People with medium to long hair want a barrette for everyday wear: a dark, glossy bar that gathers a lock of hair at the back or side of the head and stays there all day. They put it in and take it out by feel, with one hand on the clasp and the other holding the hair. It must hold a few fine strands as well as a thick lock, and must not snag, cut or pull hair. From the front only the bar should be seen.

It is worn on damp hair, meets hair spray, and gets dropped and tugged in bags. It mates with no other product.

The maker presses small metal goods and moulds plastics. Its moulds open in two halves, with no side slides, and its assembly is handwork at benches with simple tools.

| Target or limit | Value |
|---|---|
| Volume | 200,000 a year |
| Bar, seen from the front | 60 to 80 mm long, at most 20 mm wide, hiding the whole clasp |
| Height, shut and standing on a table | at most 19 mm |
| Mass | at most 11 g |
| Lock of hair | a few strands up to 7 mm thick |
| Opening | at least 120° |
| Effort to release | at most 10 N |
| Opening pull at the shut catch | 20 N without letting go |
| Finger press when shutting, wherever it lands | 30 N without damage |
| Pull on the bar, away from the clasp | 50 N |
| Life | 3,000 openings |
| Factory cost | at most €0.50 |

---

**What the hair and the hand ask for**

The hard demand is the range of locks. Something in the clasp must follow the hair from almost nothing to 7 mm and still press at both ends of that range. The wearer works blind, so shutting should need only a push and opening only a pinch.

Three loads set the strength: 20 N pulling the catch open, 30 N from a finger, which is worst on the free end, and 50 N trying to part bar and clasp. The 19 mm height has to hold the bar, the lock, the metal and the room for the spring to move.

**Choosing how to hold a lock**

| Question | Option | Verdict |
|---|---|---|
| Clasp | One-piece snap blade | The flex that latches it also has to grip, so thin locks are held poorly |
| | Claw with a coil spring | Its finger levers must stand out beside the bar, in view |
| | Hinged arm under the bar, with a catch | Chosen: opens wide, hides completely |
| Grip | Soft pad | No solid pad shrinks from 7 mm to nearly nothing |
| | Bowed leaf spring | Chosen: flattens as the lock thickens |
| Bar | Zinc casting | 3.7 cm³ weighs about 25 g against a limit of 11 g |
| | Acetate cut from sheet | Cutting, bending and polishing each piece works against €0.50 |
| | Moulded ABS | Chosen: about 4 g, glossy from the mould |
| Joining | Rivets | Heads show on the front, or need hiding |
| | Glue | Needs curing, and peels where the clasp's floor flexes |
| | Pegs moulded on the bar | Chosen: no extra pieces |

The cost aim also removes the hinge pin. The arm has its own teeth, which spring into two ears. The catch, hinge ears and spring anchors all belong to one pressed base, which leaves four pieces.

**Fitting the stack under an arched bar**

The cover is 70 × 16.5 mm and 3 mm thick, bent to a 110 mm radius inside. The widest metal, across the arm's teeth, is 14.4 mm, so the cover hides it. Between the base and the arm there are about 11.4 mm at mid-length, enough for a 7 mm lock and the flattened spring. The shut barrette stands 16.5 mm high.

The base is arched to 80 mm with a flat at each end, because a lug can only be folded down along a straight line. A shallow bed on the cover fills the space behind the base, so hair cannot wedge there.

**A leaf that grips thin and thick locks**

The leaf is 0.3 × 2.4 mm spring steel, bowed about 9 mm over a 45.2 mm span. Its crown sinks into a 3.2 mm slot in the arm, to 0.9 mm below the arm's top face, with 0.4 mm free each side. It therefore bends even a thin lock down between the arm's two rails.

Taken as a straight strip, its stiffness is 48 × 205,000 × 0.0054 / 45.2³ ≈ 0.58 N/mm. A 7 mm lock lifts the crown 7.9 mm, which gives about 4.5 N.

The leaf is 50.3 mm long along its curve. Flattened completely, it needs 5.1 mm more span, or about 2.5 mm at each foot, so fixed feet would jam it. Each foot instead has an eye hooked over a prong on the base, and slides. The peg heads stop it after 2.9 mm, while it is still under the prong. The knees are formed 3° further than they sit, which draws the eyes onto the prongs and adds a few tenths of a newton to the squeeze.

**A catch that shuts by itself and opens with a pinch**

Two tabs hang from the base, each with a plate folded inward that ends in a hook. The hooks pass through a 5 mm window in the arm's neck, and each barb overlaps its edge by 0.5 mm. The shanks leave 0.1 mm each side, so the shut arm cannot wander off a barb.

- **Shutting:** play at the hinge lets the window stray about 0.5 mm. The hooks' sloped heads gather it from 0.7 mm.
- **Holding:** the pull acts inboard of the tabs' roots, so it swings the hooks outward, deeper under the arm.
- **Opening:** the barbs sit 8.0 mm below the fold and the fingers 6.4 mm, so 0.5 × 6.4 / 8.0 = 0.4 mm of travel at each finger frees the arm. The hooks' tips meet at 7.5°, which protects the tabs from a hard pinch.

A long opening in each flat lets the floor flex with the tabs. I estimate 6 N to release and 12 N at the stop. Stress there is an estimated 920 MPa, so the base has to be hardened; soft steel would take a set.

**An arm that survives the finger**

The arm turns on teeth 2.35 × 0.8 mm, 2.48 mm across corners, in 2.6 mm holes. A press on the free end acts 11 mm beyond the stops on the hook plates. The weakest section is at the window, with 3.8 mm of metal left: 30 × 11 / (3.8 × 0.8² / 6) ≈ 815 MPa. Hardened C45, which yields near 1,300, carries that. At the base's 0.4 mm thickness it would be four times as much, so the arm gets its own 0.8 mm strip.

**Making 200,000 a year**

| Piece | Material | Process | What it asks of the shape |
|---|---|---|---|
| Cover | ABS | Two-plate injection mould, parted along the arch | Nearly even wall; pegs moulded straight along the pull |
| Base | C45 steel, 0.4 mm | Progressive die; hardened, polished, zinc plated, baked | Inside bends of 0.8 mm, and 1 mm along the grain; rounded lug roots |
| Arm | C45 steel, 0.8 mm | Progressive die; hardened, tumbled, coated brown | Slot and window clear of the sharp bends |
| Leaf spring | Spring steel, 0.3 mm | Progressive die, knees on a multi-slide; polished, zinc plated, baked | Gentle 18 mm knees |

At this volume the dies should pay for themselves, though that has yet to be costed, and the pressed shapes replace handwork. Nothing is bought in as a finished part. Tumbling and polishing take the burr off edges that touch hair.

The base may touch the scalp, and bare nickel seldom passes a nickel-release test for something worn all day and can cause allergy. So the base is zinc plated like the leaf, at the cost of some shine and wear at the hooks.

**Putting it together**

1. Lower the leaf between the hooks, hook one eye over its prong, press the crown flatter and hook the other.
2. Lay the cover face down in a padded nest and drop the base over its pegs.
3. Head both pegs with a hot tool. The heads hold the base and shut the leaf's way off.
4. Spring the arm's teeth into the ears, one at a time.
5. Latch and release once.

**Against the brief**

| Target | Verdict |
|---|---|
| 200,000 a year | Not shown: dies and a mould suit it, but the handwork must be timed |
| Bar size, clasp hidden | Met: 70 × 16.5 mm; metal within 14.4 mm of width |
| Height 19 mm | Met: 16.5 mm |
| Mass 11 g | Met: 9 g, about 4 g of it ABS |
| Locks up to 7 mm | To be tested once the leaf's grade or thickness is settled; estimated squeeze 1 N on the thinnest lock, 6 N at 8 mm |
| Opening 120° | Met: 197°, where the arm meets the cover's end |
| Release 10 N | To be tested; estimate 6 N |
| Catch pull 20 N | To be tested; estimate 740 MPa in the base, which yields near 1,300 |
| Press 30 N | To be tested; 815 MPa in the arm, an estimated 1,120 in the base |
| Bar pull 50 N | To be tested for the heading; pulled at one end, a peg sees 50 × 63 / 56 = 56 N, or about 11 MPa |
| 3,000 openings | To be tested, once fatigue in the leaf and tabs is worked out |
| €0.50 | Not costed; tools, plating and bench time must be priced before release. Served by four pieces, no pin or rivets, and moulded gloss |
| Damp hair, hair spray, drops, bags | Not shown: the arm still needs zinc under its coat and a firmer hold at the hinge, then rust, spray-on-ABS, drop and tug tests |
| Used by feel, no snagging | To be tried on hair |

**Weak spots that remain**

- The leaf has little in reserve. If a 7 mm lock bore on the middle of the crown alone, the stress would be 4.5 × 45.2 / 4 / (2.4 × 0.3² / 6) ≈ 1,400 MPa, about its limit, before the knees' preload. This stays open: a stronger grade or a thinner leaf must be settled before release. A lock forced in at more than about 9 mm would set it.
- The tabs depend on good hardening.
- With no hinge pin, a side push of roughly 24 N may unhinge the arm. Tugs in a bag could do that, so longer teeth or stiffer ears are still to be worked out.
- The brown coat will wear at the teeth and the window, where damp hair can then rust the steel. The arm needs zinc under the coat, which isn't in the model yet.
- The gate leaves a small mark on one long edge of the cover.
- The base's zinc is duller than nickel and wears sooner at the hooks.

Before sale the base's nickel release must still be tested.

design.py (build123d, millimetres) builds the pieces and their assembly, and ends with product, the parts list, where each made piece names the folder of its shop programs. Its other words: bodies: what moves as one, the first standing still; joins: how the copies of a body hold; joints: a tree, each at 0 in the pose drawn; after: joints that move first; holds_by: the pair that keeps a setting, or hand, or load; lifted: off the floor for this move; flexible: thin and springy; stops: copies that meet at the end of a range; order: each copy with the way it comes from, and how far; show: about six seconds of the product at work; set: formed after fitting; bends: pressed aside as the other moves; limbs: a latch, tab or flap that bends as part of its piece; yearly: how many are made in a year; spec: the ratings, loads, sizes and flows of such a product.

FILE: design.py
"""Hair barrette: an arched cover on a French clasp, which is a base, a hinged arm and a leaf spring."""
from math import cos, radians, sin, tan

from build123d import *


# Cover
COVER_L, COVER_W, COVER_T, COVER_R = 70, 16.5, 3, 110
COVER_CORNER, COVER_TOP_EDGE, COVER_LOW_EDGE = 5, 1.7, 0.7
BED_H = 0.1  # a bed on the hollow side follows the base and leaves hair no gap; its height in the middle
PEG_U, PEG_D, PEG_ROOT_R = 10.3, 2.5, 0.5  # two pegs, each with a groove that rounds its root
HEAD_D, HEAD_H, HEAD_EDGE = 5, 1.2, 0.4  # headed hot over the base, where they also stop the leaf's feet

# Base, hardened after forming. On its two flat ends, _U runs outward from the arch and _DEPTH down from the back.
BASE_T, BASE_BEND, LEAN = 0.4, 0.8, 13
CROSS_BEND = 1  # prongs and hook plates bend along the grain of the strip
BASE_R, WEB_Y, END_U, END_CORNER, ROOT_R = 80, 4.1, 15, 2.5, 0.8  # arch, ends, and corners at the lugs' roots
OPENING_U, OPENING_W, SLIT_R = 0.6, 3.2, 0.45  # an opening for each prong and peg, which lets the floor flex with the tabs
PEG_PLAY, PEG_END_PLAY = 0.1, 0.3  # beside and beyond a peg, for the scatter between the two
RAMP_U, PRONG_TIP_U, PRONG_W, PRONG_GAP, PRONG_SLOPE = 2.9, 7.4, 1.2, 1, 45  # prongs point outward through the leaf's eyes
LUG_Y, LUG_DEPTH = 6.2, 7.6  # outer faces of ears and finger tabs; depth of pivot and dimples
EAR_U, EAR_SIDE_DEPTH, EAR_DEPTH, EAR_R, PIVOT_U, PIVOT_HOLE = 2, 8.8, 10, 2.2, 6.7, 2.6
TAB_U, TAB_W, DIMPLE_D, DIMPLE_H = 5.7, 5.4, 2.3, 0.35
PLATE_TOP_DEPTH, PLATE_LOW_DEPTH, PLATE_LAND, PLATE_R = 3.6, 7.1, 0.5, 0.45  # hook plates, folded in from the tabs, with a land each side of the fold
STOP_DEPTH, BARB_DEPTH, HOOK_DEPTH = 7.9, 9.2, 11.2  # the arm's neck lies between stop and barb
SHANK_DEPTH, HOOK_OUT_Y, BARB_Y, BARB_LAND, LEAD_IN = 6.6, 2.4, 3, 0.3, 35  # hooks; they gather an arm that is 0.7 off centre
# A tab that runs ahead of the other meets the arm's edge and pushes the arm off the other barb.
PINCH = 7.5  # the hooks' tips meet when each tab has given so many degrees (12 N), twice what frees the arm

# Arm, hardened after forming. _X runs from the pivot.
ARM_T, ARM_BEND, ARM_W, ARM_R, ARCH_SLOPE, NECK_SLOPE = 0.8, 1.2, 8.8, 110, 4.5, 5
TOOTH_W, TOOTH_Y, HEEL_PLAY = 2.35, 7.2, 0.1  # their play lets the arm's window stray 0.5 each way
HEEL_X, CRANK_X, PAD_X = 1.9, -2.1, -3.7  # the heel, cranked up between the ears
FLARE_X, CREST_X, STEP_X, NECK_X, TAPER_X, TIP_X = -7.5, -19, -34.2, -36, -47, -54
FLARE_L, FLARE_R, TAPER_R, TIP_R, SLOT_L, SLOT_W = 2, 2.5, 10, 2.8, 26.8, 3.2
WINDOW_L, WINDOW_W = 2.4, 5  # window for the hooks
OPEN = 197  # swung right back, the arm meets the end of the cover

# Leaf spring: a bow whose crown dips into the arm's slot. It squeezes the thinnest lock with 1 N and one of 8 mm with 6 N.
# With no hair, a leg presses on the arm's step, into which it is drawn a few tenths, and keeps the arm on the barbs.
LEAF_T, LEAF_W, KNEE_R, LEG_SLOPE, CROWN_Z = 0.3, 2.4, 18, 37, 0.9
TOE_U, FOOT_L, FOOT_W, TOE_BAR, EYE_L, EYE_W = 4.85, 5.5, 5.2, 0.9, 3.6, 1.5  # the feet rock freely and slide up to 2.5 outward
LEAF_FREE = 3  # the knees are bent so many degrees further, which draws both eyes onto the prongs' ramps

EDGE_R = 0.2  # usual corner of a punch
FOLD, PLATE_FOLD = BASE_BEND + BASE_T, CROSS_BEND + BASE_T
FOLD_Y, PLATE_Y, HEEL_Y = LUG_Y - FOLD, LUG_Y - PLATE_FOLD, LUG_Y - BASE_T - HEEL_PLAY
EAR_ROOT, TAB_ROOT = (EAR_U, PIVOT_U + EAR_R), (TAB_U - TAB_W / 2, TAB_U + TAB_W / 2)
FOLD_U = TAB_ROOT[0] - PLATE_LAND
HOOK_U, PRONG_LIFT = FOLD_U - PLATE_FOLD, BASE_T + PRONG_GAP

# Cover and leaf have their origin in the middle of the cover's hollow side, the base on its catch end, the arm at its pivot.
HINGE_END = Pos(Z=-BED_H - BASE_R) * Rot(Y=LEAN) * Pos(Z=BASE_R)
CATCH_END = Rot(Z=180) * HINGE_END
BASE_HINGE_END = CATCH_END.inverse() * HINGE_END


def on_end(end, u, depth, y=0):
    """A point on one of the base's flat ends."""
    return (end * Pos(u, y, -depth)).position


def rise(run, degrees):
    return run * tan(radians(degrees))


HEIGHT = TAB_W / 2 - on_end(CATCH_END, TAB_U, LUG_DEPTH).Z  # it stands on its finger tabs and the arm's pad
PIVOT = on_end(HINGE_END, PIVOT_U, LUG_DEPTH)
BARB = on_end(CATCH_END, HOOK_U, BARB_DEPTH)
HOOK_IN_Y = rise(HOOK_DEPTH - EDGE_R - FOLD, PINCH)  # the leaf goes in between the hooks
TOE = on_end(HINGE_END, TOE_U, BASE_T + LEAF_T / 2 * cos(radians(LEG_SLOPE + LEAN)))
FOOT = Pos(TOE) * Rot(Y=180 - LEG_SLOPE)  # x runs from the leaf's toe along its leg

# Punched outlines, as corners with their radii
EAR = [(EAR_U, 0, 0), (EAR_U, EAR_SIDE_DEPTH, 2 * EDGE_R), (PIVOT_U + EAR_R, EAR_DEPTH, EAR_R), (PIVOT_U + EAR_R, 0, 0)]
HOOK = [(PLATE_Y, PLATE_TOP_DEPTH, 0), (PLATE_Y - PLATE_LAND, PLATE_TOP_DEPTH, 2 * EDGE_R),
        (HOOK_IN_Y, SHANK_DEPTH, 2 * EDGE_R), (HOOK_IN_Y, HOOK_DEPTH, EDGE_R),
        (BARB_Y - rise(HOOK_DEPTH - BARB_DEPTH - BARB_LAND, LEAD_IN), HOOK_DEPTH, 2 * EDGE_R),
        (BARB_Y, BARB_DEPTH + BARB_LAND, EDGE_R), (BARB_Y, BARB_DEPTH, EDGE_R / 2), (HOOK_OUT_Y, BARB_DEPTH, EDGE_R / 2),
        (HOOK_OUT_Y, STOP_DEPTH, EDGE_R), (PLATE_Y - 2 * PLATE_LAND, STOP_DEPTH, 2 * EDGE_R),
        (PLATE_Y - PLATE_LAND, PLATE_LOW_DEPTH, 2 * EDGE_R), (PLATE_Y, PLATE_LOW_DEPTH, 0)]
OPENING = [(RAMP_U, PRONG_W / 2, 0), (OPENING_U, PRONG_W / 2, SLIT_R), (OPENING_U, OPENING_W / 2, SLIT_R),
           (PEG_U + PEG_D / 2 + PEG_END_PLAY, PEG_D / 2 + PEG_PLAY, PEG_D / 2)]
ARM_SIDE = [(HEEL_X, HEEL_Y, 2 * EDGE_R), (TOOTH_W / 2, HEEL_Y, EDGE_R), (TOOTH_W / 2, TOOTH_Y, 2 * EDGE_R),
            (-TOOTH_W / 2, TOOTH_Y, 2 * EDGE_R), (-TOOTH_W / 2, HEEL_Y, EDGE_R), (FLARE_X + FLARE_L, HEEL_Y, FLARE_R),
            (FLARE_X, ARM_W / 2, FLARE_R), (TAPER_X, ARM_W / 2, TAPER_R), (TIP_X, TIP_R, TIP_R)]
FOOT_SIDE = [(0, FOOT_W / 2, 2 * EDGE_R), (TOE_BAR, FOOT_W / 2, 1), (FOOT_L, LEAF_W / 2, 0)]


def outline(corners):
    """A face with rounded corners."""
    with BuildSketch(mode=Mode.PRIVATE) as face:
        Polygon(*[c[:2] for c in corners], align=None)
        for x, y, r in corners:
            if r:
                fillet(face.vertices().sort_by_distance((x, y, 0))[0], r)
    return face.sketch


def both_sides(side):
    return outline(side + [(x, -y, r) for x, y, r in side[::-1]])


def strip(line, thickness, width):
    """Strip metal, bent along a side view of the middle of its thickness."""
    path = Plane.XZ * Wire(line.edges())
    with BuildPart(mode=Mode.PRIVATE) as metal:
        with BuildSketch(Plane(path @ 0, x_dir=(0, 1, 0), z_dir=path % 0)):
            Rectangle(width, thickness)
        sweep(path=path)
    return metal.part


def neck_z(x):
    """The underside of the arm's neck, which lies on the barbs."""
    return BARB.Z + rise(x - BARB.X, NECK_SLOPE)


def base_line(depth=BASE_T / 2):
    """Flat end, arch, flat end."""
    tip = on_end(HINGE_END, END_U, depth)
    return FilletPolyline((tip.X, tip.Z), (0, tip.Z + rise(tip.X, LEAN)), (-tip.X, tip.Z), radius=BASE_R - depth)


def prong_line():
    """Root, ramp and finger."""
    root, finger = -BASE_T / 2, -BASE_T / 2 - PRONG_LIFT
    return FilletPolyline((OPENING_U, root), (RAMP_U, root), (RAMP_U + rise(PRONG_LIFT, 90 - PRONG_SLOPE), finger),
                          (PRONG_TIP_U, finger), radius=CROSS_BEND + BASE_T / 2)


def arm_line():
    """Heel, crank, arch, step and neck."""
    pad = ARM_T / 2 - HEIGHT - PIVOT.Z
    crest = pad + rise(PAD_X - CREST_X, ARCH_SLOPE)
    step = crest - rise(CREST_X - STEP_X, ARCH_SLOPE)
    neck = [(x, neck_z(PIVOT.X + x) + ARM_T / 2 - PIVOT.Z) for x in (NECK_X, TIP_X)]
    r = ARM_BEND + ARM_T / 2
    return FilletPolyline((HEEL_X, 0), (CRANK_X, 0), (PAD_X, pad), (CREST_X, crest), (STEP_X, step), *neck, radius=[r, r, ARM_R, r, r])


def leaf_line():
    """Leg, crown and leg."""
    crown = CROWN_Z - HEIGHT
    knee = TOE.X - rise(TOE.Z - crown, 90 - LEG_SLOPE)
    return FilletPolyline((TOE.X, TOE.Z), (knee, crown), (-knee, crown), (-TOE.X, TOE.Z), radius=KNEE_R)


def cover_body():
    """The cover without its pegs."""
    bed = strip(base_line(-COVER_T / 4), COVER_T / 2, 2 * FOLD_Y)
    with BuildPart() as cover:
        with BuildSketch(Plane.XZ), Locations((0, -COVER_R)):
            Circle(COVER_R + COVER_T)
            Circle(COVER_R, mode=Mode.SUBTRACT)
        extrude(amount=COVER_W, both=True)
        with BuildSketch():
            RectangleRounded(COVER_L, COVER_W, COVER_CORNER)
        extrude(amount=HEIGHT, both=True, mode=Mode.INTERSECT)
        fillet(cover.faces().sort_by_distance((0, 0, COVER_T))[0].edges(), COVER_TOP_EDGE)
        fillet(cover.faces().sort_by_distance((0, 0, 0))[0].edges(), COVER_LOW_EDGE)
        add(bed)
        with Locations(HINGE_END, CATCH_END), Locations((PEG_U, 0)):
            Torus(PEG_D / 2 + PEG_ROOT_R, PEG_ROOT_R, mode=Mode.SUBTRACT)
    return cover.part


def make_cover():
    body = cover_body()
    with BuildPart() as cover:
        add(body)
        for end in (HINGE_END, CATCH_END):
            with BuildSketch(Plane(end * Pos(PEG_U, 0, -BASE_T) * Rot(X=90))) as peg:
                Rectangle(HEAD_D / 2, HEAD_H, align=(Align.MIN, Align.MAX))
                fillet(peg.vertices().sort_by_distance((HEAD_D, -HEAD_H, 0))[0], HEAD_EDGE)
                Rectangle(PEG_D / 2, BASE_T, align=Align.MIN)  # moulded upright, the shank swells into its opening when headed
            revolve(axis=Axis(end * Pos(PEG_U, 0)))
    return cover.part


def lugs(side_view):
    """A pair of lugs, folded down from an end of the base and cut to their side view."""
    # The far lug mirrors the near one
    with BuildPart() as pair:
        with BuildSketch(Plane.YZ), Locations((0, -HOOK_DEPTH)):
            RectangleRounded(2 * LUG_Y, 2 * HOOK_DEPTH, FOLD)
            RectangleRounded(2 * (LUG_Y - BASE_T), 2 * (HOOK_DEPTH - BASE_T), BASE_BEND, mode=Mode.SUBTRACT)
        extrude(amount=END_U)
        with BuildSketch(Plane(Rot(X=-90))):
            add(side_view)
        extrude(amount=2 * LUG_Y, both=True, mode=Mode.INTERSECT)
    return pair.part


def ears():
    """Two ears with holes for the arm's teeth."""
    with BuildSketch() as ear:
        add(outline(EAR))
        with Locations((PIVOT_U, LUG_DEPTH)):
            Circle(PIVOT_HOLE / 2, mode=Mode.SUBTRACT)
    return lugs(ear.sketch)


def catch():
    """Two finger tabs, each with a dimple and a hook plate."""
    with BuildSketch() as tab:
        with Locations((TAB_U, 0)):
            SlotCenterToCenter(2 * LUG_DEPTH, TAB_W, rotation=90)
        with Locations((FOLD_U, PLATE_TOP_DEPTH)):
            Rectangle(TAB_W / 2, PLATE_LOW_DEPTH - PLATE_TOP_DEPTH, align=Align.MIN)
        fillet([tab.vertices().sort_by_distance((TAB_ROOT[0], depth, 0))[0] for depth in (PLATE_TOP_DEPTH, PLATE_LOW_DEPTH)], PLATE_R)
    with BuildPart() as tabs:
        add(lugs(tab.sketch))
        for y, mode in ((LUG_Y, Mode.ADD), (LUG_Y - BASE_T, Mode.SUBTRACT)):
            with BuildSketch(Plane.XZ.offset(-y)), Locations((TAB_U, -LUG_DEPTH)):
                Circle(DIMPLE_D / 2 + DIMPLE_H)
            extrude(amount=-DIMPLE_H, taper=45, mode=mode)
        with BuildSketch(Plane.XY.offset(-PLATE_LOW_DEPTH)), Locations((FOLD_U, PLATE_Y)):
            Circle(PLATE_FOLD)
            Circle(CROSS_BEND, mode=Mode.SUBTRACT)
            Rectangle(TAB_W, TAB_W, align=(Align.MAX, Align.MIN), mode=Mode.INTERSECT)
        extrude(amount=PLATE_LOW_DEPTH - PLATE_TOP_DEPTH)
        with BuildSketch(Plane((HOOK_U, 0, 0), x_dir=(0, 1, 0), z_dir=(-1, 0, 0))):
            add(outline(HOOK))
        extrude(amount=BASE_T, dir=(1, 0, 0))
        split(bisect_by=Plane.ZX)
        mirror(about=Plane.XZ)
    return tabs.part


def make_base():
    web = CATCH_END.inverse() * strip(base_line(), BASE_T, 2 * WEB_Y)
    prong = strip(prong_line(), BASE_T, PRONG_W)
    with BuildPart() as base:
        add(web)
        corners = base.edges().group_by(SortBy.LENGTH)[0].sort_by_distance(CATCH_END.inverse().position)[-4:]
        fillet(corners, END_CORNER)
        add([BASE_HINGE_END * ears(), catch()])
        for end, root in ((BASE_HINGE_END, EAR_ROOT), (Pos(), TAB_ROOT)):
            with BuildSketch(Plane(end)):
                add(both_sides(OPENING))
            extrude(amount=-BASE_T, mode=Mode.SUBTRACT)
            add(end * prong)
            fillet([base.edges().sort_by_distance(on_end(end, u, BASE_T / 2, y))[0] for u in root for y in (WEB_Y, -WEB_Y)], ROOT_R)
    return base.part


def make_arm():
    blank = strip(arm_line(), ARM_T, COVER_W)
    with BuildPart() as arm:
        add(blank)
        with BuildSketch():
            add(both_sides(ARM_SIDE))
            with Locations((CREST_X, 0)):
                SlotOverall(SLOT_L, SLOT_W, mode=Mode.SUBTRACT)
            with Locations((BARB.X - PIVOT.X, 0)):
                RectangleRounded(WINDOW_L, WINDOW_W, 2 * EDGE_R, mode=Mode.SUBTRACT)
        extrude(amount=HEIGHT, both=True, mode=Mode.INTERSECT)
    return arm.part


def make_leaf_spring():
    bow = strip(leaf_line(), LEAF_T, LEAF_W)
    with BuildPart() as leaf:
        add(bow)
        for foot in (FOOT, Rot(Z=180) * FOOT):
            with Locations(foot):
                Box(2 * FOOT_L, FOOT_W, 2 * LEAF_T, mode=Mode.SUBTRACT)
            with BuildSketch(Plane(foot)):
                add(both_sides(FOOT_SIDE))
                with Locations((TOE_BAR + EYE_L / 2, 0)):
                    RectangleRounded(EYE_L, EYE_W, EDGE_R, mode=Mode.SUBTRACT)
            extrude(amount=LEAF_T / 2, both=True)
    return leaf.part


UP = Pos(Z=HEIGHT)

if __name__ == "__main__":
    assembly = Compound(children=[
        UP * make_cover(),  # Cover-1
        UP * CATCH_END * make_base(),  # Base-1
        UP * make_leaf_spring(),  # Leaf spring-1
        UP * Pos(PIVOT) * make_arm(),  # Arm-1
    ])

FINGER_X = PIVOT.X + TIP_X + TIP_R
PINCHED, LET_GO = {"near tab": PINCH, "far tab": PINCH}, {"near tab": 0, "far tab": 0}
product = {
    "name": "Hair barrette",
    "yearly": 200000,
    "pieces": {
        "Cover": {"folder": "cover", "material": "ABS", "finish": "#1e0812 plastic", "set": True},
        "Base": {"folder": "base", "material": "steel C45", "finish": "zinc steel", "flexible": True},
        "Leaf spring": {"folder": "leaf_spring", "material": "spring steel", "finish": "zinc steel", "flexible": True},
        "Arm": {"folder": "arm", "material": "steel C45", "finish": "#4a2e1b paint"},
    },
    "bodies": {"frame": ["Cover-1", "Base-1", "Leaf spring-1"], "arm": ["Arm-1"]},
    "joins": [["Cover-1", "Base-1", "stake"]],
    # Both tabs hold the arm, and need pinching only to open it: on closing it cams the hooks aside itself
    "joints": [{"name": "arm", "type": "hinge", "on": "frame", "moves": "arm", "at": UP.position + PIVOT, "axis": [0, -1, 0],
                "range": [0, OPEN], "after": PINCHED, "holds_by": ["near tab", "Arm-1"], "lifted": True}],
    "stops": [{"joint": "arm", "at": OPEN, "between": ["Arm-1", "Cover-1"]}],
    # Each tab bends along its length and with the base's slotted floor, which gives most of the travel, not at one line
    "limbs": [{"name": name, "of": "Base-1", "range": [0, PINCH],
               "box": [[0, min(side * PRONG_W, side * COVER_W), -HEIGHT], [PEG_U, max(side * PRONG_W, side * COVER_W), -FOLD]],
               "at": on_end(UP * CATCH_END, TAB_U, FOLD, side * (LUG_Y - BASE_T / 2)),
               "axis": [side * cos(radians(LEAN)), 0, side * sin(radians(LEAN))]}
              for name, side in (("near tab", 1), ("far tab", -1))],
    "bends": [["Leaf spring-1", "Arm-1"]],
    "order": [{"put": ["Base-1"]},
              {"put": ["Leaf spring-1"], "from": [0, 0, -1], "travel": 15},  # hooked on one prong, pressed flatter and hooked on the other
              {"put": ["Cover-1"], "from": [0, 0, 1], "travel": 15},
              {"put": ["Arm-1"], "from": [0, 0, -1], "travel": 15}],  # sprung between the ears a tooth at a time, then latched
    "show": [{"move": PINCHED, "seconds": 0.7},
             {"move": {"arm": 110}, "seconds": 1.7},
             {"move": LET_GO, "seconds": 0.5},
             {"move": {"arm": 3}, "seconds": 1.7},
             {"move": PINCHED, "seconds": 0.4},  # the closing arm pushes the hooks aside
             {"move": {"arm": 0}, "seconds": 0.4},
             {"move": LET_GO, "seconds": 0.4}],
    "spec": {"size": [COVER_L, COVER_W, HEIGHT + COVER_T], "grams": 9,
             "loads": [{"joint": "arm", "newtons": 20},  # pull on the shut latch
                       {"on": "Arm-1", "newtons": 30, "way": [0, 0, 1], "at": [FINGER_X, 0, HEIGHT + neck_z(FINGER_X)]},  # a finger presses it shut
                       {"on": "Cover-1", "newtons": 50, "way": [0, 0, 1]}]},
}
